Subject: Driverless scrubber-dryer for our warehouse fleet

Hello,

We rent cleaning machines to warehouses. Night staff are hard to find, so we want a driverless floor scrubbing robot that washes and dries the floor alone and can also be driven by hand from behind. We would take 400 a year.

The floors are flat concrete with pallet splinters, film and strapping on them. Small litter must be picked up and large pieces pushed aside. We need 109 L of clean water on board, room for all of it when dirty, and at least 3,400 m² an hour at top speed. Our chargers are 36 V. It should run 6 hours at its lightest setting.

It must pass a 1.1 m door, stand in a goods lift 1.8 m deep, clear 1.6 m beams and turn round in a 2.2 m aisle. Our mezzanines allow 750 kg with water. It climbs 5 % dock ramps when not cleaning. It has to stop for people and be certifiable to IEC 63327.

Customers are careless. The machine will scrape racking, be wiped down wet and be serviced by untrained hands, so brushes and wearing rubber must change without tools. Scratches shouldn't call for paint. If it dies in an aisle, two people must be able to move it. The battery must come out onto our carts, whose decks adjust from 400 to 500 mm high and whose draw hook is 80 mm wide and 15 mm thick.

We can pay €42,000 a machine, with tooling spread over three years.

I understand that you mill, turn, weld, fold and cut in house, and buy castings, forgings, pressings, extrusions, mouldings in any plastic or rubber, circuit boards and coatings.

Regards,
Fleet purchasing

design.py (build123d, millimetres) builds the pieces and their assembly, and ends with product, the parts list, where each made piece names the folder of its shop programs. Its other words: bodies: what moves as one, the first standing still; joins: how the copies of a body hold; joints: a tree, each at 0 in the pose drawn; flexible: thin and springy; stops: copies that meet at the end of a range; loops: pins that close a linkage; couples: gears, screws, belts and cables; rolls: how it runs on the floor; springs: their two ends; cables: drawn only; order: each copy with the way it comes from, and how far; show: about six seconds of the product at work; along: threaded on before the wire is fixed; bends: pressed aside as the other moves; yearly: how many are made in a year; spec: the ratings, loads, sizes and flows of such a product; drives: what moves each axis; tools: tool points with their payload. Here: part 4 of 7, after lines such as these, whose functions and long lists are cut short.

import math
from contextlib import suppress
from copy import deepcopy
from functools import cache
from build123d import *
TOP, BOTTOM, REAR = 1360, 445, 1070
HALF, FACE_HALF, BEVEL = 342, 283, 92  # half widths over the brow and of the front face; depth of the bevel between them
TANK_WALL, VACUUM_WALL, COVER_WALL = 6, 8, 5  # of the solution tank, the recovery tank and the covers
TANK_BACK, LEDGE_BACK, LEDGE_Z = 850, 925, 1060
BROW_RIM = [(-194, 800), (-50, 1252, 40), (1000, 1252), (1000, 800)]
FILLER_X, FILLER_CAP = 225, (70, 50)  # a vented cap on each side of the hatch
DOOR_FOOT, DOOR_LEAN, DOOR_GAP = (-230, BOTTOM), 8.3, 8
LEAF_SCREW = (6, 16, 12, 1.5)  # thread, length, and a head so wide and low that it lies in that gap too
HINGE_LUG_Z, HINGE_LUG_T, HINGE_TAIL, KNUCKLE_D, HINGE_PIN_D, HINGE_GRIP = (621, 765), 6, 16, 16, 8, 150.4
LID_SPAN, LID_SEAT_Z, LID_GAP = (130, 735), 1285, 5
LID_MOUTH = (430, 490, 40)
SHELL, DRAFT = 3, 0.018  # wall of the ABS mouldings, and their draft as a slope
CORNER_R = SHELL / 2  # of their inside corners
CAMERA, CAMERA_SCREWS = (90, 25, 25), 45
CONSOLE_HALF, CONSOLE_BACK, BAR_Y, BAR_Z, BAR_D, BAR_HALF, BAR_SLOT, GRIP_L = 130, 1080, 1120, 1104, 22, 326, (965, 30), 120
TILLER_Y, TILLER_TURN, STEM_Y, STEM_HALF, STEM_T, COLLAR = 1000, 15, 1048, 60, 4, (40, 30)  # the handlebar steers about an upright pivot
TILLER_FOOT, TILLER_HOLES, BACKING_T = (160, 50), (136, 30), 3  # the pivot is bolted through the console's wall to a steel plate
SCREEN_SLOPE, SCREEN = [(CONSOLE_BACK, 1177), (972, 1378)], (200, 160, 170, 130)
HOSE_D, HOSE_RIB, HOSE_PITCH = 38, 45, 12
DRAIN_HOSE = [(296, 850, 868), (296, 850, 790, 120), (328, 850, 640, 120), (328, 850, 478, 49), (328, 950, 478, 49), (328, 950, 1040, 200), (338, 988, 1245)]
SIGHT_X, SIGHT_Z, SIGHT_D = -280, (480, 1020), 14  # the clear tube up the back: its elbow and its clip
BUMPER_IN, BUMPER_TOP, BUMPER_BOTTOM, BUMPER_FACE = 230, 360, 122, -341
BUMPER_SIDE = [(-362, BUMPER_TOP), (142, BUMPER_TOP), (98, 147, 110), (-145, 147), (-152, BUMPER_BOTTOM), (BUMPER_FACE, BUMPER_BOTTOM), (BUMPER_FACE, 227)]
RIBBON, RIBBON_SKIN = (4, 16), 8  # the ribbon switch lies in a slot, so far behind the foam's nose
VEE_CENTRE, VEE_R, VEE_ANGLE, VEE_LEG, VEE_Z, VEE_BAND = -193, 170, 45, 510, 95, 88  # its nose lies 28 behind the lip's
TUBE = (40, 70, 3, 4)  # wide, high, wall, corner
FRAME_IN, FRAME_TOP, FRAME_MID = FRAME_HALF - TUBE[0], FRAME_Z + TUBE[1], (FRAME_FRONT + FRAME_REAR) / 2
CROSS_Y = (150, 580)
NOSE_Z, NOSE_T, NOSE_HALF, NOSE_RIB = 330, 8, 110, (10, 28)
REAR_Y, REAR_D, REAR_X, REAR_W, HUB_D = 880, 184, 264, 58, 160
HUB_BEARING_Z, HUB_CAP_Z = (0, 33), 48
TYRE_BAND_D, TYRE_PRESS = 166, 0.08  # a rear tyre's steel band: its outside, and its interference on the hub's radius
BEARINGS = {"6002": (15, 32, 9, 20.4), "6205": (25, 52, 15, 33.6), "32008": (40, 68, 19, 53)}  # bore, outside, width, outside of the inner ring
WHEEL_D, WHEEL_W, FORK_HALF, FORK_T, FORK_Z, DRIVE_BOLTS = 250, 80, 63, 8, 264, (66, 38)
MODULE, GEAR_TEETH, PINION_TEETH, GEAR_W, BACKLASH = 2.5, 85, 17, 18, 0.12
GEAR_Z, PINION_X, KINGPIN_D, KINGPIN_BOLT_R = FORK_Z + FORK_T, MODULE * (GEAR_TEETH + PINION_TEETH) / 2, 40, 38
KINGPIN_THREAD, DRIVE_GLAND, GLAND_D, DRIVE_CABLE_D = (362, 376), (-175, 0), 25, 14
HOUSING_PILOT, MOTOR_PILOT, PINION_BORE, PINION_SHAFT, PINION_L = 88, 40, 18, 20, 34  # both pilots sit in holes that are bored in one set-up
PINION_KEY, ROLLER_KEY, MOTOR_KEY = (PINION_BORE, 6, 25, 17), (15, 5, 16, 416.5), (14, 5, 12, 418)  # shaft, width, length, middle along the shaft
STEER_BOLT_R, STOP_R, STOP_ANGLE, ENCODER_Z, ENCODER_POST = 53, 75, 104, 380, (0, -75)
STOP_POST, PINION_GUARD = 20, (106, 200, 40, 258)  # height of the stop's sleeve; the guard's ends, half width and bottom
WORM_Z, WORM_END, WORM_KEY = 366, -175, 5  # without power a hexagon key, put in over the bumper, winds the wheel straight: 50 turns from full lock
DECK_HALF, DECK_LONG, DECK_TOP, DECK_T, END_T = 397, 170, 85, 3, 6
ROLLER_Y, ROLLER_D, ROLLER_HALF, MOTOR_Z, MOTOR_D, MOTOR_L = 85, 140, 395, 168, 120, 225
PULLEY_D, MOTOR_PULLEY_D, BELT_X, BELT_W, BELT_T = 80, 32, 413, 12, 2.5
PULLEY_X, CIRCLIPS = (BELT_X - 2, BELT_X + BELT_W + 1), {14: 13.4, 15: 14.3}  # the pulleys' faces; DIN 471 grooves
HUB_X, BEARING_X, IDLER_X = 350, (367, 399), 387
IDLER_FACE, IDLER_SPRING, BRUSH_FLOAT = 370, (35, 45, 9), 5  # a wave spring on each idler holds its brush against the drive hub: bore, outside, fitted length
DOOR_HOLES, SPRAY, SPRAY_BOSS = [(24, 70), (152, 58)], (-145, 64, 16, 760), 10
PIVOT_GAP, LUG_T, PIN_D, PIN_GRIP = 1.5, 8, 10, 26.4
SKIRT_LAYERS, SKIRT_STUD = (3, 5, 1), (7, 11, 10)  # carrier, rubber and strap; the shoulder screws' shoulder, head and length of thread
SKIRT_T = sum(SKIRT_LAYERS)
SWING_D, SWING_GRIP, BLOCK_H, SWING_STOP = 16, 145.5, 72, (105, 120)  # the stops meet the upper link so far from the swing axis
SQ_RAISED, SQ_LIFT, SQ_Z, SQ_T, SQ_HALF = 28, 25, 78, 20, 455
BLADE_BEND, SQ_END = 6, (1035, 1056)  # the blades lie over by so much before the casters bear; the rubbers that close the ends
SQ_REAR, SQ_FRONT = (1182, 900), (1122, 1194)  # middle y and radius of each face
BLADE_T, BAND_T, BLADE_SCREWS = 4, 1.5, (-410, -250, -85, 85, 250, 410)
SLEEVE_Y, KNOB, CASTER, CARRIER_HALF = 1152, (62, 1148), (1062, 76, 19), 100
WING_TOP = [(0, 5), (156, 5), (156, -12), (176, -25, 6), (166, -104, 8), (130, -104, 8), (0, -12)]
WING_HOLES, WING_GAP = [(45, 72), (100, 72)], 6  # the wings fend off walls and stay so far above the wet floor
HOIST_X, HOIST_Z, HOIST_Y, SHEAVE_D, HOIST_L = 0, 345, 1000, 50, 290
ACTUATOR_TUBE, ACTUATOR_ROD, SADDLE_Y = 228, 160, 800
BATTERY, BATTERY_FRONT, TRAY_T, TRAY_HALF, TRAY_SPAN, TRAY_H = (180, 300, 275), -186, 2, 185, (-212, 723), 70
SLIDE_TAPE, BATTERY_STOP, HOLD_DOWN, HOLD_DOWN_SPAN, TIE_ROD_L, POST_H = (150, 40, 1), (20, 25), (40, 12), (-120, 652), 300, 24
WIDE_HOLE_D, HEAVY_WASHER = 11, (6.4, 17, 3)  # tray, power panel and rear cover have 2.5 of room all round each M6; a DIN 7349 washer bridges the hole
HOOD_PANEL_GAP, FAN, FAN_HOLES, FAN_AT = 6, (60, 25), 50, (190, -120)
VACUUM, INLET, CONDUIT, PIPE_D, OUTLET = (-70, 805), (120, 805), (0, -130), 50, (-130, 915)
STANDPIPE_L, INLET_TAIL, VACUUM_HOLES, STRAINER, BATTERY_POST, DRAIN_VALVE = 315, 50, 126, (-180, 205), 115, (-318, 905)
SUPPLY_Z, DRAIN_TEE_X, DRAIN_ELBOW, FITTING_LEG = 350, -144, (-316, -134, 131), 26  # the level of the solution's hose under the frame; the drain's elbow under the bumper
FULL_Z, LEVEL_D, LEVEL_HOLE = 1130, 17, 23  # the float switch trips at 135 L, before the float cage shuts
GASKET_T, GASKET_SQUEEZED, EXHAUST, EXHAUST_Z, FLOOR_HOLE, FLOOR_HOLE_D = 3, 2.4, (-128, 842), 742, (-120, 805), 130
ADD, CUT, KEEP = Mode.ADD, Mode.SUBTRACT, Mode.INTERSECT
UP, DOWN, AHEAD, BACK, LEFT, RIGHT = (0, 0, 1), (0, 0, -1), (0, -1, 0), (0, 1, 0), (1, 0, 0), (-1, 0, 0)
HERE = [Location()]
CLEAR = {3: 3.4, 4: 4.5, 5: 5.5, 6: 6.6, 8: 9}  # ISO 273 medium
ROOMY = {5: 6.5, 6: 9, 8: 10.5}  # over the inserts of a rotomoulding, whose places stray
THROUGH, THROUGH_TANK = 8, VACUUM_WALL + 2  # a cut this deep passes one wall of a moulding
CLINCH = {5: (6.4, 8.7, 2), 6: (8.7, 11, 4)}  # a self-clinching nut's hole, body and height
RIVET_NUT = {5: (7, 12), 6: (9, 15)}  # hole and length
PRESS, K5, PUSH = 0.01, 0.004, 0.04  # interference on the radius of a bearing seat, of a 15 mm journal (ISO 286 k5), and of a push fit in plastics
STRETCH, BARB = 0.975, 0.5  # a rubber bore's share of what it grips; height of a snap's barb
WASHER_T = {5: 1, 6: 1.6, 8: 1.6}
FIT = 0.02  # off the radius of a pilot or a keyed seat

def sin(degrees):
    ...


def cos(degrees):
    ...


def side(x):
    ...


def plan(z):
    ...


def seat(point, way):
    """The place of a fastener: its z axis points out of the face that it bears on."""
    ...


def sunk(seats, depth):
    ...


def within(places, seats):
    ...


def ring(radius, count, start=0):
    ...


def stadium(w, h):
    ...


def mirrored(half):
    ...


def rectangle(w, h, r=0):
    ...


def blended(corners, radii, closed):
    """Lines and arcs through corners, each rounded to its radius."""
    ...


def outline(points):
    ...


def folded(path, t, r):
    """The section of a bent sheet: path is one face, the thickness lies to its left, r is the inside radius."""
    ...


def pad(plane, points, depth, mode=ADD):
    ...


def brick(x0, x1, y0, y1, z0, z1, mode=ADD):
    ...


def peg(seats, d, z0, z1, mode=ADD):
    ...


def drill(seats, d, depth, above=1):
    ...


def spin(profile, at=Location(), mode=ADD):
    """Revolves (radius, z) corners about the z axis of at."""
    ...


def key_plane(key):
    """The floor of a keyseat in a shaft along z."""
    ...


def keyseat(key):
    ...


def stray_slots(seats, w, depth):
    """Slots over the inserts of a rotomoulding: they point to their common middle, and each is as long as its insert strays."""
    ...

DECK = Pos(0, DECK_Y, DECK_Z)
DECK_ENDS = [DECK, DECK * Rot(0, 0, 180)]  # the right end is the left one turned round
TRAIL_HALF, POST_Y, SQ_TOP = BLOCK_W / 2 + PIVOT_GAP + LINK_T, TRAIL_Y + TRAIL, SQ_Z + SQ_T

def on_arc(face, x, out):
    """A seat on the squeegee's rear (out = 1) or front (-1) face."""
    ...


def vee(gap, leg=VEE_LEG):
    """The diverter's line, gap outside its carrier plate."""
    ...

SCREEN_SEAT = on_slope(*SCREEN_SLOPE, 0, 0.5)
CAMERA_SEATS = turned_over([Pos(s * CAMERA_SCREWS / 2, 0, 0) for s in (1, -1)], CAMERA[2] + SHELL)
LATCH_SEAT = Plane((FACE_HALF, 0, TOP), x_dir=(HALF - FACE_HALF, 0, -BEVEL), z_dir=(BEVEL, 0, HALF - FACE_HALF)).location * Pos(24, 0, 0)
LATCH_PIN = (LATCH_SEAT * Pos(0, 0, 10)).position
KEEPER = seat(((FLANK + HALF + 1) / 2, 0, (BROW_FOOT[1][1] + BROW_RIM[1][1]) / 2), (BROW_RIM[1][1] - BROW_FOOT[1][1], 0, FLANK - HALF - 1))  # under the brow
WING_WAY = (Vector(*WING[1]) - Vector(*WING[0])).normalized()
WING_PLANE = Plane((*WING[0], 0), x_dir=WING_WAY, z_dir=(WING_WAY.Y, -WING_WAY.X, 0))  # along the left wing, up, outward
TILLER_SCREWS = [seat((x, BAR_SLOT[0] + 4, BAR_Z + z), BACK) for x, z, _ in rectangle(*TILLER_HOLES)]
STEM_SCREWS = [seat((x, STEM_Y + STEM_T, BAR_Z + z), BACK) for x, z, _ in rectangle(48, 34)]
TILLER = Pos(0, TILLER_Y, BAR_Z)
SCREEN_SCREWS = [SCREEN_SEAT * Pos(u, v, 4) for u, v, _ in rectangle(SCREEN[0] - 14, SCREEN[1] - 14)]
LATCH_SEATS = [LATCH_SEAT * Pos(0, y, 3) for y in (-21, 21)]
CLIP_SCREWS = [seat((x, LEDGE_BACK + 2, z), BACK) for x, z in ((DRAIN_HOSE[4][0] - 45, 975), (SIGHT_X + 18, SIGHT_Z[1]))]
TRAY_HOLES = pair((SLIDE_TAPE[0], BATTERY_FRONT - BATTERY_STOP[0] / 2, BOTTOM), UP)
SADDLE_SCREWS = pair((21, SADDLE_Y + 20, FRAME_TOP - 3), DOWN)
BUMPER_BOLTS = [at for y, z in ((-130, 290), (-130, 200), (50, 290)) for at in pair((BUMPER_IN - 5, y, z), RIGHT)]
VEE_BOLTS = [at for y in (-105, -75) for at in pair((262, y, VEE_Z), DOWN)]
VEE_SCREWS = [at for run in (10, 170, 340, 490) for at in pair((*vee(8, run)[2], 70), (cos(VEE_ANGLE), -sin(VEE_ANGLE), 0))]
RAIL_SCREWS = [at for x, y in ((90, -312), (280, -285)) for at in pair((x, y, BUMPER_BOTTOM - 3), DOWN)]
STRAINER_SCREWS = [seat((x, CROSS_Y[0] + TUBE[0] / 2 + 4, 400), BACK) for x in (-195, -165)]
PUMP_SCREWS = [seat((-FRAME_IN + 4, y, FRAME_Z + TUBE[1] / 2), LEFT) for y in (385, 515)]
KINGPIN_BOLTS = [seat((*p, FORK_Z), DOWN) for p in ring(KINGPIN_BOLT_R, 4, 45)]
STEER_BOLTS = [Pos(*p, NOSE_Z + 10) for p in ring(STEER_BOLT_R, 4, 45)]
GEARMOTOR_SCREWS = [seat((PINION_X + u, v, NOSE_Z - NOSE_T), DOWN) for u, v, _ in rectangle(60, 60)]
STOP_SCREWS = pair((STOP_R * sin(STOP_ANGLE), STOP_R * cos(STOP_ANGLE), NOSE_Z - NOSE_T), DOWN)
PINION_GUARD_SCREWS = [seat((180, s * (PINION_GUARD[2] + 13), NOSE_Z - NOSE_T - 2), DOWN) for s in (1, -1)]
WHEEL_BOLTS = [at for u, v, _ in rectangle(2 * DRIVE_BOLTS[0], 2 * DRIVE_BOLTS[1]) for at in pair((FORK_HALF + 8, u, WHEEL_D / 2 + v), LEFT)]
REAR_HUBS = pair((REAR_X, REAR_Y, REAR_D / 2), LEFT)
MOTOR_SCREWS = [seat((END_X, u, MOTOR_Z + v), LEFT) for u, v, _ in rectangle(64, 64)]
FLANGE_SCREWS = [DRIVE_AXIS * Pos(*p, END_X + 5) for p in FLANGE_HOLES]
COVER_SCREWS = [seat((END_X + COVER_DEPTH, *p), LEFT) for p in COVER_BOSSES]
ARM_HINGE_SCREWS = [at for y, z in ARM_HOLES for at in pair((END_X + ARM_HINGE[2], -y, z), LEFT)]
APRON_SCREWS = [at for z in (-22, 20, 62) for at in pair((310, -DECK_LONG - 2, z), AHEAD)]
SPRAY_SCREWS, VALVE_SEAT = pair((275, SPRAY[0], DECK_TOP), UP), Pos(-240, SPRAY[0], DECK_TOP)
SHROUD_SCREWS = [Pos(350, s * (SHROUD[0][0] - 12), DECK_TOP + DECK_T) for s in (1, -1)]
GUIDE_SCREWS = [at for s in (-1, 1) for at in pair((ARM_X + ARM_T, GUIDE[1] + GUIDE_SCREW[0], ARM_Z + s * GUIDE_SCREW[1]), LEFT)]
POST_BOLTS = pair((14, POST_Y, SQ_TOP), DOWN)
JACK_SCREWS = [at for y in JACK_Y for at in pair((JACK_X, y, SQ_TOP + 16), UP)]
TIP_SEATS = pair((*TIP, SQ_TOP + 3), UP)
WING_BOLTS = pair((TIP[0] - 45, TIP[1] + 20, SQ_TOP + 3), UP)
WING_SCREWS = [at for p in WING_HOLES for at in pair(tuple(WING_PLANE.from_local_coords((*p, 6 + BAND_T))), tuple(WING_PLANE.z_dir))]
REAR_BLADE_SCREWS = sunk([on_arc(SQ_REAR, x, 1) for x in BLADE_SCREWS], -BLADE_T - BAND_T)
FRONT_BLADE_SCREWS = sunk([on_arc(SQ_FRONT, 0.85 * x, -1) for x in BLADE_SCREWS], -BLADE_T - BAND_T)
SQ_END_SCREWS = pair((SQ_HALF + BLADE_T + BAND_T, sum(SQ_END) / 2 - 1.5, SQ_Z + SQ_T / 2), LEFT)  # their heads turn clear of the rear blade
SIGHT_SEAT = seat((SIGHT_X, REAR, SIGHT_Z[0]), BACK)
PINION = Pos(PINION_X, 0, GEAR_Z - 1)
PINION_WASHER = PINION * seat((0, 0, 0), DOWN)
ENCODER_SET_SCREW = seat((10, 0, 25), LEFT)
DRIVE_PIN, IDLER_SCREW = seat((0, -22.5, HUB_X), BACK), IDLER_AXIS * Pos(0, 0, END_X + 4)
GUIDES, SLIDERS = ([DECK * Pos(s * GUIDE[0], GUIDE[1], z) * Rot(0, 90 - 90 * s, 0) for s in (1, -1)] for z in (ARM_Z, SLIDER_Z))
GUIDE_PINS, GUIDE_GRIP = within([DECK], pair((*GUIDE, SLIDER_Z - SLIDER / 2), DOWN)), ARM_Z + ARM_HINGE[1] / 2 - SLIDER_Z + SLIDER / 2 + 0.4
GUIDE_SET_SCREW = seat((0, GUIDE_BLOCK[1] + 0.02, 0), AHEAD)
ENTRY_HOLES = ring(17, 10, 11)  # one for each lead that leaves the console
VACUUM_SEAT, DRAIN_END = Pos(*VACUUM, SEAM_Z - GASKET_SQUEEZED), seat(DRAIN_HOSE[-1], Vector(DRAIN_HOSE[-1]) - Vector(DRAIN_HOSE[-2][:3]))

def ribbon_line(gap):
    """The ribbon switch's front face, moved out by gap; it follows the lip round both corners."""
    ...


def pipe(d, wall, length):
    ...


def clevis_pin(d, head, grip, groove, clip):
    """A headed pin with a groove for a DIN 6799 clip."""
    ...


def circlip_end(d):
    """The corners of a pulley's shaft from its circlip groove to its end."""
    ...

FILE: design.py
def curved_strip(face, r0, t, low, screws):
    """A blade or band on one of the squeegee's faces."""
    y, r = face
    half = math.degrees(math.asin((SQ_HALF + (8 if face == SQ_REAR else -3)) / r))
    start = Pos(0, y - r, 0) * Rot(0, 0, 90 - half)
    revolve(Plane(start * Rot(90, 0, 0)) * outline([(r0, low), (r0 + t, low), (r0 + t, SQ_TOP), (r0, SQ_TOP)]), start.z_axis, 2 * half)
    drill(screws, CLEAR[5], 7)


def make_rear_blade():
    with BuildPart() as blade:
        curved_strip(SQ_REAR, SQ_REAR[1], BLADE_T, SQ_RAISED, REAR_BLADE_SCREWS)
    return blade.part


def make_rear_band():
    with BuildPart() as band:
        curved_strip(SQ_REAR, SQ_REAR[1] + BLADE_T, BAND_T, SQ_TOP - 34, REAR_BLADE_SCREWS)
    return band.part


def make_front_blade():
    with BuildPart() as blade:
        curved_strip(SQ_FRONT, SQ_FRONT[1] - BLADE_T, BLADE_T, SQ_RAISED, FRONT_BLADE_SCREWS)
        for k in range(8):  # slits let the water in
            at = on_arc(SQ_FRONT, 100 * k - 350, -1)
            pad(Plane((at.position.X, at.position.Y, SQ_RAISED), x_dir=UP, z_dir=at.z_axis.direction).offset(-1), rectangle(28, 6), BLADE_T + 2, CUT)
    return blade.part


def make_front_band():
    with BuildPart() as band:
        curved_strip(SQ_FRONT, SQ_FRONT[1] - BLADE_T - BAND_T, BAND_T, SQ_TOP - 34, FRONT_BLADE_SCREWS)
    return band.part


def make_squeegee_end():
    with BuildPart() as end:
        pad(side(0), [(SQ_END[0], SQ_RAISED), (SQ_END[1], SQ_RAISED), (SQ_END[1], SQ_TOP - 2), (SQ_END[0], SQ_TOP - 2)], BLADE_T)
        drill([Pos(-SQ_HALF, 0, 0) * SQ_END_SCREWS[0]], CLEAR[5], 7)
    return end.part


def make_hose_sleeve():
    return pipe(HOSE_D, 2, 60)


def make_roller():
    """Squeegee caster and wall roller."""
    r, w = CASTER[1] / 2, CASTER[2]
    with BuildPart() as roller:
        spin([(5.05, 0.5), (r - 3, 0.5), (r, 3.5), (r, w - 2.5), (r - 3, w + 0.5), (5.05, w + 0.5)])
    return roller.part


def make_sheave():
    r, w = SHEAVE_D / 2 - 1.5, CASTER[2]
    with BuildPart() as sheave:
        spin([(5.05, 0.5), (r + 4, 0.5), (r + 4, 8), (r, 8), (r, 12), (r + 4, 12), (r + 4, w + 0.5), (5.05, w + 0.5)])
    return sheave.part


@cache
def make_left_wing_bracket():
    top = SQ_TOP + 3
    with BuildPart() as bracket:
        pad(Plane(WING_PLANE.origin, x_dir=WING_PLANE.z_dir, z_dir=-WING_WAY), folded([(0, 56), (0, top), (-110, top)], 3, 3), -180)
        pad(Plane(WING_PLANE.origin, x_dir=WING_WAY, z_dir=DOWN), WING_TOP, -top, KEEP)
        drill(TIP_SEATS[:1], CLEAR[8], 4)
        drill(WING_BOLTS[:1], CLEAR[6], 4)
        drill(WING_SCREWS[::2], CLINCH[5][0], 12)
    return bracket.part


def make_right_wing_bracket():
    return mirror(make_left_wing_bracket(), Plane.YZ)


def make_wing():
    low = SQ_RAISED + BLADE_BEND + WING_GAP
    with BuildPart() as wing:
        pad(plan(-3), [(0, low, 3), (WING_TOP[1][0], low, 3), (WING_TOP[1][0], SQ_TOP, 3), (0, SQ_TOP, 3)], 6)
        drill([Pos(*p, 3) for p in WING_HOLES], CLEAR[5], 7)
    return wing.part


def make_diverter_plate():
    outer, inner = vee(0), vee(-VEE_BAND)
    with BuildPart() as plate:
        pad(plan(VEE_Z), [outer[0], (*outer[1], VEE_R), outer[2], (*inner[2], 10), (*inner[1], VEE_R - VEE_BAND), (*inner[0], 10)], 4)
        drill(VEE_BOLTS, CLEAR[8], 5)
    return plate.part


def make_diverter_wall():
    with BuildPart() as wall:
        pad(plan(48), folded(vee(0), 3, VEE_R - 3), VEE_Z - 48)
        drill(VEE_SCREWS, CLINCH[5][0], 12)
    return wall.part


def make_diverter_strip():
    with BuildPart() as strip:
        pad(plan(3), folded(vee(6), 6, VEE_R), VEE_Z - 3)
        drill(VEE_SCREWS, CLEAR[5], 9)
        for at in VEE_SCREWS[4:6]:  # slits let the tails flex
            pad(Plane((at.position.X, at.position.Y, 0), x_dir=UP, z_dir=at.z_axis.direction), rectangle(90, 6), -9, CUT)
    return strip.part


def make_diverter_band():
    with BuildPart() as band:
        pad(plan(48), folded(vee(8), 2, VEE_R + 6), 44)
        drill(VEE_SCREWS, CLEAR[5], 3)
    return band.part


# ---------------------------------------------------------------- standard parts
HEADS = {"ISO4762": {3: (5.5, 3), 4: (7, 4), 5: (8.5, 5), 6: (10, 6), 8: (13, 8), 10: (16, 10)}, "ISO7380": {5: (9.5, 2.75), 6: (10.5, 3.3), 8: (14, 4.4)},
         "ISO7045": {3: (5.6, 2.4)}, "ISO4017": {8: (13, 5.3)}, "TAPPING": {4.2: (8, 3.49)}}
SOCKETS = {3: 2.5, 4: 3, 5: 4, 6: 5, 8: 6, 10: 8}
THUMB_HEADS = {5: (16, 4, 10, 11.5), 6: (24, 5, 12, 15)}  # DIN 464: knurled head across and thick, collar, whole height
FLAT_HEAD = (16, 4, 2)  # a low knurled head: across, high, bevel
LOCK_NUTS = {5: (8, 4.7, 6.2), 8: (13, 6.8, 9.2)}  # ISO 7040: flats, height of the hexagon and of the whole


def hexagon(flats, z0, z1, mode=ADD):
    pad(plan(z0), ring(flats / 2 / cos(30), 6), z1 - z0, mode)


def standard(name):
    """The kind, diameter and length of one of the fasteners."""
    kind, size = FASTENERS[name][0].split()
    return kind, *map(float, size.lstrip("M").split("x"))


@cache
def make_fastener(name):
    kind, d, length = standard(name)
    with BuildPart() as screw:
        if kind == "INSERT":
            add(make_sleeve(d, d + 1, -length, 0))
        elif kind == "ROD":
            add(Pos(0, 0, -length) * make_dowel(d, length))
        elif kind == "ISO4026":
            peg(HERE, d, -length, 0)
            hexagon(d / 2, -2, 0, CUT)
        else:
            head, high = HEADS[kind][d]
            point = 0.4 * d if kind == "TAPPING" else 0.6
            spin([(0, -length), (d / 2 - point, -length), (d / 2, 2 * point - length if kind == "TAPPING" else point - length), (d / 2, 0), (0, 0)])
            if kind == "ISO4017":
                hexagon(head, 0, high)
            elif kind == "ISO4762":
                spin([(0, 0), (head / 2, 0), (head / 2, 0.9 * high), (head / 2 - 0.1 * high, high), (0, high)])
                hexagon(SOCKETS[d], 0.45 * high, high, CUT)
            else:
                spin([(0, 0), (head / 2, 0), (head / 2, 0.4 * high), (0.25 * head, high), (0, high)])
                hexagon(0.55 * d, 0.45 * high, high, CUT)
    return screw.part


@cache
def make_shoulder_screw(length, thread):
    """Shoulder 10 across, on an M8 thread."""
    with BuildPart() as screw:
        spin([(0, -thread), (4, -thread), (4, 0), (4.98, 0), (4.98, length), (8, length), (8, length + 6), (7, length + 7), (0, length + 7)])
        hexagon(5, length + 3, length + 7, CUT)
    return screw.part


def make_skirt_screw():
    """Its nut draws the shoulder against the carrier, so that rubber and strap stay free under the head."""
    (d, head, long), top = SKIRT_STUD, SKIRT_T - SKIRT_LAYERS[0]
    with BuildPart() as screw:
        spin([(0, -long), (2, -long), (2.5, 0.5 - long), (2.5, 0), (d / 2, 0), (d / 2, top), (head / 2, top), (head / 2, top + 2), (head / 2 - 1, top + 3), (0, top + 3)])
        hexagon(3, top + 1, top + 3, CUT)
    return screw.part


def make_leaf_screw():
    d, long, head, high = LEAF_SCREW
    with BuildPart() as screw:
        spin([(0, -long), (d / 2 - 0.6, -long), (d / 2, 0.6 - long), (d / 2, 0), (head / 2, 0), (head / 2, high, 0.5), (0, high)])
        hexagon(3, high - 3, high, CUT)
    return screw.part


@cache
def make_thumb_screw(d, length):
    head, thick, collar, high = THUMB_HEADS[d]
    with BuildPart() as screw:
        spin([(0, -length), (d / 2 - 0.6, -length), (d / 2, 0.6 - length), (d / 2, 0), (collar / 2, 0), (collar / 2, high - thick), (head / 2, high - thick, 0.5), (head / 2, high, 0.5), (0, high)])
    return screw.part


@cache
def make_flat_thumb_screw():
    """M5 x 16, for rubber that scrapes past racking."""
    head, high, bevel = FLAT_HEAD
    with BuildPart() as screw:
        spin([(0, -16), (1.9, -16), (2.5, -15.4), (2.5, 0), (head / 2, 0), (head / 2, high - bevel), (head / 2 - bevel, high), (0, high)])
    return screw.part


def make_key(key):
    """DIN 6885 form A."""
    with BuildPart() as feather:
        pad(key_plane(key), stadium(key[2], key[1]), key[1])
    return feather.part


def make_circlip(d):
    """DIN 471."""
    r = CIRCLIPS[d] / 2
    with BuildPart() as clip:
        add(make_sleeve(2 * r, 2 * r + 4.4, 0, 1))
        brick(r + 0.5, r + 3.6, -4, 4, 0, 1)
        brick(0, r + 4, -0.6, 0.6, 0, 1, CUT)
        peg([Pos(r + 2, s * 2.3) for s in (1, -1)], 1.7, 0, 1, CUT)
    return clip.part


@cache
def make_sleeve(bore, outside, z0, z1):
    with BuildPart() as sleeve:
        spin([(bore / 2, z0), (outside / 2, z0), (outside / 2, z1), (bore / 2, z1)])
    return sleeve.part


def make_washer(bore, outside, t):
    return make_sleeve(bore, outside, 0, t)


def make_race(number, outer):
    bore, outside, width, middle = BEARINGS[number]
    return make_sleeve(middle + 0.2, outside, 0, width) if outer else make_sleeve(bore, middle, 0, width)


def make_bush(bore, length):
    """Flanged polymer bush; the flange lies on z = 0."""
    with BuildPart() as bush:
        spin([(bore / 2 + 0.02, -length), (bore / 2 + 1, -length), (bore / 2 + 1, 0), (bore / 2 + 4, 0), (bore / 2 + 4, 1), (bore / 2 + 0.02, 1)])
    return bush.part


def make_dowel(d, length):
    with BuildPart() as dowel:
        peg(HERE, d, 0, length)
        chamfer(dowel.edges().filter_by(GeomType.CIRCLE), d / 10)
    return dowel.part


def make_clip(groove, outside, t):
    with BuildPart() as clip:
        add(make_sleeve(groove, outside, 0, t))
        pad(plan(0), [(0, -0.42 * groove), (outside, -0.6 * groove), (outside, 0.6 * groove), (0, 0.42 * groove)], t, CUT)
    return clip.part


def make_swing_pin():
    return clevis_pin(SWING_D, 25, SWING_GRIP, 12, 1.3)


def make_guide_pin():
    return clevis_pin(PIN_D, 16, GUIDE_GRIP, 8, 1)


def make_hinge_pin():
    return clevis_pin(HINGE_PIN_D, 12, HINGE_GRIP, 6, 0.7)


@cache
def make_nyloc(d):
    flats, body, high = LOCK_NUTS[d]
    with BuildPart() as nut:
        hexagon(flats, 0, body)
        peg(HERE, 0.94 * flats, body, high)
        peg(HERE, d, 0, high, CUT)
    return nut.part


@cache
def make_rivet_nut(d):
    return make_sleeve(d, RIVET_NUT[d][0], -RIVET_NUT[d][1], 0)


def make_insert(d, outside, long):
    """Its knurl is left out."""
    return make_sleeve(d, outside, -long, 0)


def make_nut(d, flats, high):
    with BuildPart() as nut:
        hexagon(flats, 0, high)
        peg(HERE, d, 0, high, CUT)
    return nut.part


def make_gland():
    with BuildPart() as gland:
        hexagon(30, 0, 8)
        spin([(0, -15), (GLAND_D / 2, -15), (GLAND_D / 2, 8), (14.5, 8), (14.5, 28, 6), (0, 28)])
        peg(HERE, DRIVE_CABLE_D, -15, 28, CUT)
    return gland.part


def make_lock_nut():
    with BuildPart() as nut:
        spin([(20, 0), (25, 0), (29, 2), (29, 9), (20, 9)])
        with PolarLocations(29, 4):
            Box(5, 6, 20, mode=CUT)
    return nut.part


def make_pillar(d, flats, length, stud):
    with BuildPart() as pillar:
        hexagon(flats, 0, length)
        peg(HERE, d, -stud, 0)
        drill([Pos(0, 0, length)], d, 12)
    return pillar.part


def make_knob(d, stud):
    with BuildPart() as knob:
        spin([(0, -stud), (d / 2, -stud), (d / 2, 0), (9, 0), (9, 18), (20, 22), (20, 32), (18, 34), (0, 34)])
        peg([Pos(*p) for p in ring(23, 6)], 13, 10, 40, CUT)
    return knob.part


def make_button(head, high, shank, long):
    """A round panel part: its head on z = 0, its shank in the wall."""
    with BuildPart() as button:
        spin([(0, -long), (shank / 2, -long), (shank / 2, 0), (head / 2, 0), (head / 2, high, min(high, head / 2) / 2), (0, high)])
    return button.part


def snap_studs(seats, d, long, wall=COVER_WALL):
    """Studs with four barbed fingers that spring out behind the wall of a cover."""
    r, catch = d / 2 - 0.1, -wall - 0.5
    for at in seats:
        spin([(r - 1, 0), (r, 0), (r, catch), (r + BARB, catch), (r - 0.3, catch - 3.5), (r - 1, catch - 3.5)], at)
        for w, h in ((d + 2, d / 5), (d / 5, d + 2)):
            pad(Plane(at), rectangle(w, h), catch - 4, CUT)
    peg(seats, d - 4, -long, 0)


def make_snap_in(head, high, hole, long, wall=COVER_WALL):
    """A round part that snaps into a cover: its head on z = 0."""
    with BuildPart() as part:
        spin([(0, 0), (head / 2, 0), (head / 2, high, high / 2), (0, high)])
        snap_studs(HERE, hole, long, wall)
    return part.part


def make_speaker():
    with BuildPart() as speaker:
        spin([(0, 0), (42, 0), (42, 12, 5), (24, 12), (22, 10), (0, 10)])
        peg([Pos(*p) for p in ring(58, 6)], 40, 0, 12, CUT)
        snap_studs(HERE, PIPE_D, 30)
    return speaker.part


def make_key_switch():
    """Its key is drawn as one with it."""
    with BuildPart() as switch:
        add(make_button(30, 8, 22, 35))
        pad(Plane.XZ.offset(-1), mirrored([(4, 7), (4, 14), (11, 18, 3), (11, 36, 8)]), 2)
        peg([seat((0, 0, 30), BACK)], 4, -1, 1, CUT)
    return switch.part


def make_grommet():
    bore, r = LEVEL_D / 2 * STRETCH, LEVEL_HOLE / 2 / STRETCH
    with BuildPart() as grommet:
        spin([(bore, 2), (16, 2), (16, 0), (r, 0), (r, -THROUGH_TANK), (bore, -THROUGH_TANK)])
    return grommet.part


def make_filler_cap():
    d, high = FILLER_CAP
    with BuildPart() as cap:
        spin([(0, -14), (PIPE_D / 2 / STRETCH, -14), (PIPE_D / 2 / STRETCH, 0), (d / 2 - 4, 0), (d / 2 - 4, 16), (d / 2, 20), (d / 2, high, 5), (0, high)])
        peg([Pos(*p) for p in ring(d / 2 + 1, 16)], 7, 16, high, CUT)
    return cap.part


def make_float_switch():
    """Goes in from outside; its hinged float is drawn level and as one with it."""
    r = LEVEL_D / 2
    with BuildPart() as switch:
        spin([(0, 10), (15, 10, 3), (15, 0), (r, 0), (r, -28), (3, -28), (3, -34), (r - 0.5, -34), (r - 0.5, -80, 4), (0, -80)])
    return switch.part


def make_cable_entry():
    with BuildPart() as entry:
        add(make_snap_in(62, 5, PIPE_D, 12))
        peg([Pos(u, -v) for u, v in ENTRY_HOLES], 7, -12, 5, CUT)
    return entry.part

def make_edging(w, long, t):
    """A rubber lining that is pushed into a slot or a round hole in a plate of thickness t."""
    with BuildPart() as edging:
        for grow, z0, z1, mode in ((5, 0, 1.5, ADD), (0.4, -t - 1, 0, ADD), (-3, -t - 1, 1.5, CUT)):
            peg(HERE, w + grow, z0, z1, mode) if w == long else pad(plan(z0), stadium(w + grow, long + grow), z1 - z0, mode)
    return edging.part


def make_bar_plug():
    w = SPRAY[2]
    with BuildPart() as plug:
        pad(plan(0), rectangle(w, w, 2), 2)
        pad(plan(0), rectangle((w - 4) / STRETCH, (w - 4) / STRETCH), -10)
    return plug.part


@cache
def make_clinch_nut(d):
    hole, body, high = CLINCH[d]
    with BuildPart() as nut:
        spin([(d / 2, -0.9), (hole / 2, -0.9), (hole / 2, 0), (body / 2, 0), (body / 2, high), (d / 2, high)])
    return nut.part


def make_panel_nut():
    with BuildPart() as nut:
        add(make_sleeve(22, 29, 0, 5))
        peg([Pos(*p) for p in ring(15, 8)], 3, 0, 5, CUT)
    return nut.part


def make_hose_clamp():
    r = HOSE_RIB / 2
    with BuildPart() as clamp:
        brick(-9, 9, -r - 8, 2 - r, -5, 5)
        peg(HERE, HOSE_RIB + 1.4, -4.5, 4.5)
        peg(HERE, HOSE_RIB, -5, 5, CUT)
    return clamp.part


# ---------------------------------------------------------------- bought units
def make_wheel_drive():
    """Motor on the right, brake and encoder on the left, and the axle between their flanges."""
    axis = [seat((0, 0, WHEEL_D / 2), LEFT)]
    with BuildPart() as drive:
        peg(axis, 50, -FORK_HALF, FORK_HALF)
        for s in (1, -1):
            pad(Plane((s * FORK_HALF, 0, WHEEL_D / 2), x_dir=BACK, z_dir=LEFT), rectangle(160, 104, 12), s * 8)
        peg(axis, 130, -180, -FORK_HALF)
        peg(axis, 120, FORK_HALF, 125)
        peg(axis, 90, 125, 145)
        peg([seat((112, 0, WHEEL_D / 2), BACK)], 8, 50, 110)  # the brake's hand release, drawn as one with it
        peg([seat((112, 0, WHEEL_D / 2), BACK)], 20, 100, 125)
        drill(WHEEL_BOLTS, CLEAR[8], 9)
    return drive.part


def make_drive_wheel():
    r, w = WHEEL_D / 2, WHEEL_W / 2
    with BuildPart() as wheel:
        spin([(25.05, -w - 8), (70, -w - 8), (78, 6 - w), (100, 6 - w), (100, -w), (r, -w, 10), (r, w, 10), (100, w), (100, w - 6), (78, w - 6), (70, w + 8), (25.05, w + 8)])
    return wheel.part


def make_tyre():
    with BuildPart() as tyre:
        spin([(TYRE_BAND_D / 2, 0), (REAR_D / 2, 0, 6), (REAR_D / 2, REAR_W, 6), (TYRE_BAND_D / 2, REAR_W)])
    return tyre.part


def make_tyre_band():
    """The tread is cast on it; it is pressed on over the hub's chamfer."""
    return make_sleeve(HUB_D - 2 * TYRE_PRESS, TYRE_BAND_D, 0, REAR_W)


def make_steering_motor():
    worm = seat((0, WORM_END, WORM_Z - NOSE_Z), AHEAD)
    with BuildPart() as motor:
        pad(plan(0), rectangle(80, 80, 8), 70)
        peg([worm], 70, 30 + WORM_END, 0)
        spin([(6, 0), (9, 0), (9, -3), (6, -3)], worm, CUT)  # the end of the worm's shaft is drawn as one with the case
        pad(Plane(worm), ring(WORM_KEY / 2 / cos(30), 6), -8, CUT)
        peg(HERE, MOTOR_PILOT - 2 * FIT, -5, 0)
        peg(HERE, PINION_SHAFT + 0.1, -5, 40, CUT)
        drill([seat((u, v, 0), DOWN) for u, v, _ in rectangle(60, 60)], 6, 14)
    return motor.part


def make_steering_motor_shaft():
    r, top = PINION_BORE / 2 - FIT / 2, NOSE_Z + 39 - PINION.position.Z
    with BuildPart() as shaft:
        spin([(3, 0.5), (r - 0.5, 0.5), (r, 1), (r, PINION_L), (PINION_SHAFT / 2, PINION_L), (PINION_SHAFT / 2, top), (0, top), (0, 16), (3, 16)])
        keyseat(PINION_KEY)
    return shaft.part


def make_brush_motor_shaft():
    with BuildPart() as shaft:
        spin([(0, DECK_HALF - 29), (8.5, DECK_HALF - 29), (8.5, PULLEY_X[0]), (MOTOR_KEY[0] / 2 - FIT / 2, PULLEY_X[0]), *circlip_end(MOTOR_KEY[0])])
        keyseat(MOTOR_KEY)
    return shaft.part


def make_encoder():
    with BuildPart() as encoder:
        spin([(10.05, 0), (29, 0), (29, 20), (10.05, 20)])
        pad(plan(0), [(-10, -20), (10, -20), (10, ENCODER_POST[1] - 10, 9), (-10, ENCODER_POST[1] - 10, 9)], 2)
        drill([Pos(*ENCODER_POST, 2)], CLEAR[5], 3)
    return encoder.part


def make_encoder_hub():
    with BuildPart() as hub:
        add(make_sleeve(12, 20, 0, 30))
        drill([ENCODER_SET_SCREW], 4, 5)
    return hub.part


def make_brush_motor():
    r = MOTOR_D / 2
    with BuildPart() as motor:
        spin([(0, -MOTOR_L), (r + 1, -MOTOR_L, 10), (r + 1, 55 - MOTOR_L), (r - 2, 55 - MOTOR_L), (r - 2, -14), (r, -14), (r, 0), (25, 0), (25, 3), (8.55, 3), (8.55, -30), (0, -30)])
        drill([Pos(u, v, 0) for u, v, _ in rectangle(64, 64)], 6, 13)
    return motor.part


def make_belt():
    """The ribs that lie in the grooves are left out."""
    span = math.hypot(ROLLER_Y, MOTOR_Z)
    lean = math.degrees(math.asin((PULLEY_D - MOTOR_PULLEY_D) / 2 / span))
    with BuildPart() as belt:
        for out, mode in ((BELT_T, ADD), (0, CUT)):
            big, small = PULLEY_D / 2 + out, MOTOR_PULLEY_D / 2 + out
            with BuildSketch(Plane((BELT_X, -ROLLER_Y, 0), x_dir=(0, ROLLER_Y, MOTOR_Z), z_dir=LEFT)):
                with BuildLine():
                    a, b = (big * sin(lean), big * cos(lean)), (span + small * sin(lean), small * cos(lean))
                    Line(a, b)
                    Line((a[0], -a[1]), (b[0], -b[1]))
                    ThreePointArc(a, (-big, 0), (a[0], -a[1]))
                    ThreePointArc(b, (span + small, 0), (b[0], -b[1]))
                make_face()
            extrude(amount=BELT_W, mode=mode)
    return belt.part


def make_brush():
    """Eighteen rows of bristles on a core, with a slotted drive socket at one end."""
    with BuildPart() as brush:
        with BuildSketch(plan(-ROLLER_HALF)):
            Circle(ROLLER_D / 2)
            with PolarLocations(0, 18):
                Polygon((42, -4), (80, -8), (80, 8), (42, 4), align=None, mode=CUT)
        extrude(amount=2 * ROLLER_HALF)
        peg(HERE, 50, BEARING_X[0] - 3, ROLLER_HALF, CUT)
        peg(HERE, 34.2, HUB_X - 13, ROLLER_HALF, CUT)
        brick(-3.1, 3.1, -23.5, 23.5, HUB_X - 6, ROLLER_HALF, CUT)
        peg(HERE, 50, -ROLLER_HALF, IDLER_SPRING[2] - IDLER_FACE, CUT)
    return brush.part


def clevis(z0, z1, slot):
    peg(HERE, 28, z0, z1)
    for s in (1, -1):
        brick(s * 13, s * 20, -20, 20, z0, z1, CUT)
    brick(-5.2, 5.2, -20, 20, *slot, CUT)
    peg([seat((0, 0, 0), LEFT)], PIN_D + 0.05, -20, 20, CUT)


def make_actuator():
    with BuildPart() as actuator:
        clevis(-12, 28, (-12, 20))
        pad(Plane((26, 0, 28)), rectangle(104, 50, 24), 45)
        peg(HERE, 40, 73, ACTUATOR_TUBE)
        peg([Pos(52, 0)], 48, 73, 185)
        peg(HERE, 24.1, 80, ACTUATOR_TUBE, CUT)
    return actuator.part


def make_actuator_rod():
    with BuildPart() as rod:
        clevis(-36, 12, (-30, 12))
        peg(HERE, 24, -ACTUATOR_ROD, -36)
    return rod.part


def make_battery():
    w, long, h = BATTERY
    with BuildPart() as battery:
        pad(plan(0), rectangle(w, long, 8), h)
        peg([Pos(0, y, h) for y in (-60, 0, 60)], 30, 0, 10)
        peg([Pos(0, s * BATTERY_POST, h) for s in (1, -1)], 20, 0, POST_H)
    return battery.part


def make_battery_boot():
    with BuildPart() as boot:
        spin([(10 * STRETCH, 0), (13, 0), (13, POST_H + 3, 2), (0, POST_H + 3), (0, POST_H), (10 * STRETCH, POST_H)])
    return boot.part


def make_slide_tape():
    (_, w, t), (front, rear) = SLIDE_TAPE, TRAY_SPAN
    with BuildPart() as tape:
        brick(-w / 2, w / 2, front + 5, rear - 5, 0, t)
        drill([Pos(0, TRAY_HOLES[0].position.Y, t)], WIDE_HOLE_D, t)
    return tape.part


def make_unit(units, name):
    """A boxed unit on a flange with two ears."""
    _, _, w, long, h = units[name]
    with BuildPart() as unit:
        pad(plan(0), rectangle(w, long, 4), h)
        pad(plan(0), rectangle(w + 32, 20, 4), 3)
        drill([Pos(s * (w / 2 + 8), 0, 3) for s in (1, -1)], CLEAR[5], 4)
        if long > 100:
            with Locations((0, 0, h)), GridLocations(12, 0, w // 12 - 3, 1):
                Box(6, long - 40, 12, mode=CUT)
    return unit.part


def make_vacuum_motor():
    with BuildPart() as motor:
        pad(plan(0), rectangle(150, 150, 10), -6)
        spin([(0, -190), (45, -190, 8), (45, -110), (70, -110, 8), (70, -6), (0, -6)])
        outlet = [Pos(EXHAUST[0] - VACUUM[0], EXHAUST[1] - VACUUM[1], EXHAUST_Z - VACUUM_SEAT.position.Z)]
        peg(outlet, HOSE_D, 0, 70)
        peg(outlet, HOSE_D - 6, 0, 20, CUT)
        drill(HERE, PIPE_D - 6, 30)
        stray_slots([Pos(u, v, 0) for u, v, _ in rectangle(VACUUM_HOLES, VACUUM_HOLES)], CLEAR[6], 7)
    return motor.part


def make_fan():
    w, high = FAN
    with BuildPart() as fan:
        pad(plan(0), rectangle(w, w, 4), high)
        peg(HERE, w - 3, 0, high, CUT)
        peg(HERE, 26, 0, high)
        with PolarLocations(w / 3, 4):
            Box(w / 3, 3, 3, align=(Align.CENTER, Align.CENTER, Align.MIN))
        peg([Pos(u, v) for u, v, _ in rectangle(FAN_HOLES, FAN_HOLES)], 3.2, 0, high, CUT)
    return fan.part


def make_pipe_head(d):
    """A hood on a pipe's end that leads down into a slotted cage."""
    with BuildPart() as head:
        pad(Plane((0, -40, -20)), rectangle(66, 146, 33), 56)
        peg([Pos(0, -80)], 66, -110, -20)
        pad(Plane((0, -40, 4)), rectangle(d - 6, d + 74, d / 2 - 3), 28, CUT)
        peg(HERE, d - 2 * PUSH, -20, 0, CUT)
        peg(HERE, d - 6, 0, 10, CUT)
        peg([Pos(0, -80)], d - 6, -30, 10, CUT)
        peg([Pos(0, -80)], 60, -106, -24, CUT)
        with Locations((0, -80, -65)), PolarLocations(31, 8):
            Box(10, 10, 70, mode=CUT)
    return head.part


def make_lid_seal():
    w, long, r = LID_MOUTH
    with BuildPart() as seal:
        pad(plan(0), rectangle(w + 24, long + 24, r + 12), LID_GAP + 3)
        pad(plan(0), rectangle(w, long, r), -VACUUM_WALL)
        pad(plan(-VACUUM_WALL), rectangle(w - 8, long - 8, r - 4), 20, CUT)
    return seal.part


def make_camera():
    w, h, deep = CAMERA
    with BuildPart() as camera:
        pad(plan(0), rectangle(w, h, h / 2), -deep)
        fillet(camera.faces().sort_by(Axis.Z)[0].edges(), CORNER_R)
        pad(plan(0), rectangle(w - 6, h - 6, h / 2 - 3), -0.8, CUT)
        drill([Pos(x, 0, 0) for x in (-30, -8, 14, 31)], 10, 3)
        drill(sunk(CAMERA_SEATS, SHELL), 3, 5)
    return camera.part


def make_lidar():
    with BuildPart() as lidar:
        pad(plan(0), rectangle(60, 60, 6), 36)
        spin([(0, 36), (25, 36), (26, 80), (27, 80), (27, 86), (0, 86)])
        drill([seat((x, 0, 0), DOWN) for x in (-20, 20)], 4, 8)
    return lidar.part


def make_scanner():
    with BuildPart() as scanner:
        spin([(0, -58), (20, -58, 4), (22, -28), (24, -28), (24, 0), (0, 0)])
        drill([Pos(x, 0, 0) for x in (-14, 14)], 4, 8)
    return scanner.part


def make_beacon_base():
    with BuildPart() as base:
        spin([(0, -12), (11, -12), (11, 0), (25, 0), (25, 16), (0, 16)])
    return base.part


def make_beacon_dome():
    with BuildPart() as dome:
        spin([(0, 16), (24, 16), (22, 38, 12), (0, 38)])
    return dome.part


def make_lamp(size, studs):
    with BuildPart() as lamp:
        pad(plan(0), rectangle(*size, 4), 6)
        fillet(lamp.edges().group_by(Axis.Z)[-1], 3)
        snap_studs(studs, 10, 9)
    return lamp.part


def make_screen():
    with BuildPart() as screen:
        pad(plan(0), rectangle(*SCREEN[:2], 8), 4)
        pad(plan(0), rectangle(*SCREEN[2:], 6), -25)
        pad(plan(4), rectangle(*SCREEN[2:], 2), -1, CUT)
        drill(within([SCREEN_SEAT.inverse()], SCREEN_SCREWS), CLEAR[5], 5)
    return screen.part


def make_grip():
    with BuildPart() as grip:
        spin([(0, 0), (19, 0, 3), (19, -8), (16, -12), (16, 8 - GRIP_L), (22, 5 - GRIP_L), (22, -GRIP_L), (STRETCH * BAR_D / 2, -GRIP_L), (STRETCH * BAR_D / 2, -5), (0, -5)])
    return grip.part


def make_tiller_base():
    foot = BAR_SLOT[0] - TILLER_Y
    with BuildPart() as base:
        pad(Plane.XZ.offset(-foot), rectangle(*TILLER_FOOT, 4), -4)
        pad(plan(-25), [(-31, foot), (31, foot), (31, 31, 31), (-31, 31, 31)], 50)
        peg(HERE, 40.1, -12.1, 12.1, CUT)
        for turn in (-TILLER_TURN, 0, TILLER_TURN):
            pad(Plane(Rot(0, 0, turn) * Pos(0, 20, -12.1)), rectangle(20, 40), 24.2, CUT)
        drill(within([TILLER.inverse()], TILLER_SCREWS), CLEAR[6], 5)
    return base.part


def make_tiller_arm():
    face = STEM_Y - TILLER_Y
    with BuildPart() as arm:
        peg(HERE, 40, -12, 12)
        brick(-10, 10, 0, face, -12, 12)
        pad(Plane.XZ.offset(-face), rectangle(72, 50, 4), 10)
        drill(within([TILLER.inverse()], STEM_SCREWS), 6, STEM_T + 11)
    return arm.part


def make_thumb_control():
    """A clamp-on collar beside a grip; its sprung paddle is drawn as one with it."""
    d, w = COLLAR
    with BuildPart() as collar:
        peg(HERE, d, -w, 0)
        pad(plan(-12), [(0, -8), (48, -11, 6), (48, 11, 6), (0, 8)], 10)
        peg(HERE, BAR_D, -w, 0, CUT)
    return collar.part


def make_strap_latch():
    """On the strap's tail, with its claw round the carrier's edge; drawn shut and as one piece."""
    with BuildPart() as latch:
        pad(plan(-8), [(SKIRT_T, -34), (12, -34), (17, -22, 3), (17, -4, 3), (12, 2, 1), (-2, 2, 1), (-2, -5), (0, -5), (0, 0), (SKIRT_T, 0)], 16)
    return latch.part


def make_striker():
    with BuildPart() as striker:
        hexagon(19, 0, DOOR_GAP / 2)
        peg(HERE, 5, -9, 0)
    return striker.part


def make_latch_keeper():
    with BuildPart() as keeper:
        spin([(0, -9), (2.5, -9), (2.5, 0), (3, 0), (3, 8.2), (5, 8.2), (5, 12, 3), (0, 12)])
    return keeper.part


def make_latch_base():
    pin = [seat(LATCH_PIN, BACK)]
    with BuildPart() as base:
        pad(Plane(LATCH_SEAT), rectangle(28, 56, 4), 3)
        for s in (1, -1):
            pad(Plane(LATCH_SEAT * Pos(0, s * 13, 0)), rectangle(16, 4), 16)
        peg(pin, 5, -12, 12)
        drill(LATCH_SEATS, ROOMY[5], 4)
    return base.part


def make_latch_strap():
    """Rubber strap whose end is stretched over a keeper under the brow."""
    start, brow = (LATCH_SEAT * Pos(0, 0, 6)).position, BROW_RIM[1][1]
    with BuildPart() as strap:
        pad(Plane.XZ.offset(-10.5), folded([(start.X, start.Z), (HALF + 1, 1272), (HALF + 1, brow + 0.3), (HALF - 27, brow - 12.5)], 8, 1), 21)
        peg([KEEPER], 6.1, -1, 10, CUT)
        peg([seat(LATCH_PIN, BACK)], 12, -10.5, 10.5)
        pad(Plane.XZ.offset(-20), [(HALF + 3, brow - 10, 3), (HALF + 14, brow - 10, 5), (HALF + 14, brow + 30, 5), (HALF + 3, brow + 30, 3)], 40)
        peg([seat(LATCH_PIN, BACK)], 5.1, -12, 12, CUT)
    return strap.part


def make_drain_hose():
    path = Wire(blended([Vector(*p[:3]) for p in DRAIN_HOSE], [p[3] if len(p) > 3 else 0 for p in DRAIN_HOSE], False))
    count = 2 * round(path.length / HOSE_PITCH)
    planes, across = [], Vector(LEFT)
    for k in range(count + 1):
        way = path % (k / count)
        across = (across - way * across.dot(way)).normalized()
        planes.append(Plane(path @ (k / count), x_dir=across, z_dir=way))
    with BuildPart() as hose:
        add(Solid.make_loft([Wire.make_circle(HOSE_RIB / 2 - 2.5 * (k % 2), at) for k, at in enumerate(planes)], True))
        add(Solid.make_loft([Wire.make_circle(HOSE_D / 2 - PUSH, at) for at in planes[::2]], True), mode=CUT)
    return hose.part


def make_drain_cap():
    cuff = 0.94 * HOSE_RIB / 2
    with BuildPart() as cap:
        spin([(cuff, -20), (26, -20), (28, -10), (28, 52), (25, 54), (25, 62), (31, 64), (31, 80, 4), (0, 80), (0, 74), (HOSE_D / 2, 74), (HOSE_D / 2, 0), (cuff, 0)])
        pad(Plane.XZ.offset(-6), folded([(24, -30), (36, -30), (46, 30), (44, 76), (29, 76)], 3, 4), 12)
        add(make_sleeve(HOSE_RIB + 1, HOSE_RIB + 8, -33, -25))  # the ring of its tether
    return cap.part


def make_hose_clip():
    x, y, r = *DRAIN_HOSE[4][:2], HOSE_RIB / 2
    with BuildPart() as clip:
        pad(plan(CLIP_SCREWS[0].position.Z - 10), folded([(x - 56, LEDGE_BACK), (x - r, LEDGE_BACK), (x - r, y + r), (x + r, y + r), (x + r, y - 10)], 2, 1), 20)
        drill(CLIP_SCREWS[:1], CLEAR[5], 3)
    return clip.part


def make_strainer():
    x, y = STRAINER
    with BuildPart() as strainer:
        brick(x - 28, x + 28, CROSS_Y[0] + TUBE[0] / 2, CROSS_Y[0] + TUBE[0] / 2 + 4, 350, 412)
        brick(x - 24, x + 24, CROSS_Y[0] + TUBE[0] / 2 + 2, y + 24, 335, 368)
        spin([(0, 268), (24, 268, 12), (27, 335), (0, 335)], Pos(x, y))
        drill(STRAINER_SCREWS, CLEAR[5], 5)
        drill([seat((x + 24, y, SUPPLY_Z), LEFT)], 12 - 2 * PUSH, 20)
    return strainer.part


def make_pump():
    (y0, y1), z = (at.position.Y for at in PUMP_SCREWS), PUMP_SCREWS[0].position.Z
    with BuildPart() as pump:
        brick(-FRAME_IN, 4 - FRAME_IN, y0 - 12, y1 + 12, z - 20, z + 20)
        peg([seat((31 - FRAME_IN, 0, z), BACK)], 56, y0 + 12, y1 - 12)
        drill(PUMP_SCREWS, CLEAR[5], 5)
    return pump.part


def make_solenoid_valve():
    with BuildPart() as valve:
        spin([(2.5, -12), (4, -12), (4, 0), (17, 0), (17, 40), (6, 40), (6, 55), (2.5, 55)])
        brick(-14, 14, 12, 45, 8, 38)
    return valve.part


def make_fitting():
    with BuildPart() as fitting:
        spin([(5, -8), (10, -8), (10, 0), (15, 0), (15, 6), (7, 6), (7, 28), (5, 28)])
    return fitting.part


def make_shut_off_valve():
    """Pushed onto the tank's outlet; its handle, under the frame's rear end, is drawn as one with it."""
    stem, run, top = [Pos(*OUTLET, SUPPLY_Z)], [seat((*OUTLET, SUPPLY_Z), AHEAD)], BOTTOM - 10 - SUPPLY_Z
    with BuildPart() as valve:
        peg(stem, 26, 0, top)
        peg(stem, 36, -20, 18)
        peg(stem, 12, -28, -20)
        pad(Plane((*OUTLET, SUPPLY_Z - 28)), stadium(12, 60), -8)
        peg(run, 16, 0, 2 * FITTING_LEG)
        peg(stem, 14 - 2 * PUSH, top - 18, top, CUT)
        peg(stem, 12, -8, top, CUT)
        peg(run, 11, 0, 2 * FITTING_LEG, CUT)
    return valve.part


def make_drain_tee():
    """On the strainer's inlet, so that the tank drains past the bowl."""
    run, stem = ([seat((DRAIN_TEE_X, STRAINER[1], SUPPLY_Z), way)] for way in (BACK, RIGHT))
    with BuildPart() as tee:
        peg(run, 16, -FITTING_LEG, FITTING_LEG)
        peg(stem, 12, 0, FITTING_LEG)
        peg(run, 11, -FITTING_LEG, FITTING_LEG, CUT)
        peg(stem, 9, 0, FITTING_LEG, CUT)
    return tee.part


def make_drain_elbow():
    """Its clip and the two ferrules are drawn as one with it."""
    legs, foot = [seat((0, 0, DRAIN_ELBOW[2] - BUMPER_SIDE[3][1]), way) for way in (LEFT, BACK)], BUMPER_SIDE[3][1] - DRAIN_ELBOW[2]
    with BuildPart() as elbow:
        brick(-9, 9, -8, 8, -foot - 9, 0)
        peg(legs, 14, 0, FITTING_LEG)
        peg(legs, 19, FITTING_LEG - 12, FITTING_LEG)
        snap_studs([Rot(180, 0, 0)], 10, 9)
        peg(legs, 10, -5, FITTING_LEG, CUT)
    return elbow.part


def make_drain_valve():
    with BuildPart() as valve:
        peg([seat((0, 0, 18), BACK)], 26, -50, 45)
        peg([seat((0, 0, 18), BACK)], 36, -25, 20)
        brick(-14, 14, -20, 15, 0, 10)
        brick(-4, 4, -16, 12, 30, 48)
        snap_studs(HERE, 10, 9)
        peg([seat((0, 0, 18), BACK)], 14, -50, 45, CUT)
    return valve.part


def make_ribbon_switch():
    with BuildPart() as switch:
        pad(plan(BUMPER_BOTTOM + 0.5), folded(ribbon_line(0), RIBBON[0], 10), RIBBON[1])
    return switch.part


def make_sight_elbow():
    with BuildPart() as elbow:
        spin([(0, -8), (10, -8), (10, 0), (15, 0), (15, 4), (8, 4), (8, 20), (0, 20)], SIGHT_SEAT)
        peg([Pos(SIGHT_X, REAR + 12, SIGHT_Z[0])], SIGHT_D - 3, 0, 28)
        peg([SIGHT_SEAT], 8, -8, 16, CUT)
        peg([Pos(SIGHT_X, REAR + 12, SIGHT_Z[0])], 7, 0, 28, CUT)
    return elbow.part


def make_tube_clip():
    bore = [Pos(SIGHT_X, LEDGE_BACK + SIGHT_D / 2 + 2, SIGHT_Z[1])]
    with BuildPart() as clip:
        brick(SIGHT_X, SIGHT_X + 26, LEDGE_BACK, LEDGE_BACK + 2, SIGHT_Z[1] - 6, SIGHT_Z[1] + 6)
        peg(bore, SIGHT_D + 3, -6, 6)
        peg(bore, SIGHT_D + 0.2, -6, 6, CUT)
        drill(CLIP_SCREWS[1:], CLEAR[5], 3)
    return clip.part


# ---------------------------------------------------------------- where the copies stand
FASTENERS = {
    "Saddle screw": ("ISO4762 M6x10", SADDLE_SCREWS),
    "Wheel bolt": ("ISO7380 M8x20", sunk(REAR_HUBS, -HUB_CAP_Z - 4)),
    "Steering housing bolt": ("ISO4762 M8x20", STEER_BOLTS),
    "Stop bolt": ("ISO4762 M10x35", [Pos(0, STOP_R, GEAR_Z + GEAR_W + STOP_POST)]),
    "Stop screw": ("ISO4762 M8x8", STOP_SCREWS),
    "Kingpin bolt": ("ISO4762 M8x35", KINGPIN_BOLTS),
    "Wheel drive bolt": ("ISO4762 M8x16", WHEEL_BOLTS),
    "Steering motor screw": ("ISO4762 M6x20", GEARMOTOR_SCREWS),
    "Pinion screw": ("ISO7380 M6x16", sunk([PINION_WASHER], -2)),
    "Pinion guard screw": ("ISO4762 M6x10", PINION_GUARD_SCREWS),
    "Encoder set screw": ("ISO4026 M4x4", [Pos(0, 0, ENCODER_Z) * ENCODER_SET_SCREW]),
    "Encoder screw": ("ISO4762 M5x10", [Pos(*ENCODER_POST, ENCODER_Z + 2)]),
    "Apron screw": ("ISO7380 M5x12", within([DECK], APRON_SCREWS)),
    "Shroud screw": ("ISO7380 M6x10", within(DECK_ENDS, SHROUD_SCREWS)),
    "Flange screw": ("ISO7380 M5x12", within(DECK_ENDS, FLANGE_SCREWS)),
    "Brush motor screw": ("ISO7380 M6x16", within(DECK_ENDS, MOTOR_SCREWS)),
    "Belt cover screw": ("ISO7380 M5x35", within(DECK_ENDS, sunk(COVER_SCREWS, -WASHER_T[5]))),
    "Idler screw": ("ISO4762 M6x12", within(DECK_ENDS[::-1], [IDLER_SCREW])),
    "Spray bar screw": ("ISO7380 M8x12", within([DECK], SPRAY_SCREWS)),
    "Skirt hinge screw": ("ISO4762 M6x10", within([DECK], sunk(ARM_HINGE_SCREWS, -WASHER_T[6]))),
    "Guide screw": ("ISO7380 M6x16", within([DECK], GUIDE_SCREWS)),
    "Guide set screw": ("ISO4026 M6x6", within(GUIDES, [GUIDE_SET_SCREW])),
    "Post bolt": ("ISO4762 M6x20", POST_BOLTS),
    "Jack screw": ("ISO4026 M6x16", JACK_SCREWS),
    "Wing bolt": ("ISO4762 M6x16", WING_BOLTS),
    "Bumper bolt": ("ISO4017 M8x16", BUMPER_BOLTS),
    "Lip rail screw": ("ISO7380 M5x12", RAIL_SCREWS),
    "Diverter bolt": ("ISO4017 M8x20", VEE_BOLTS),
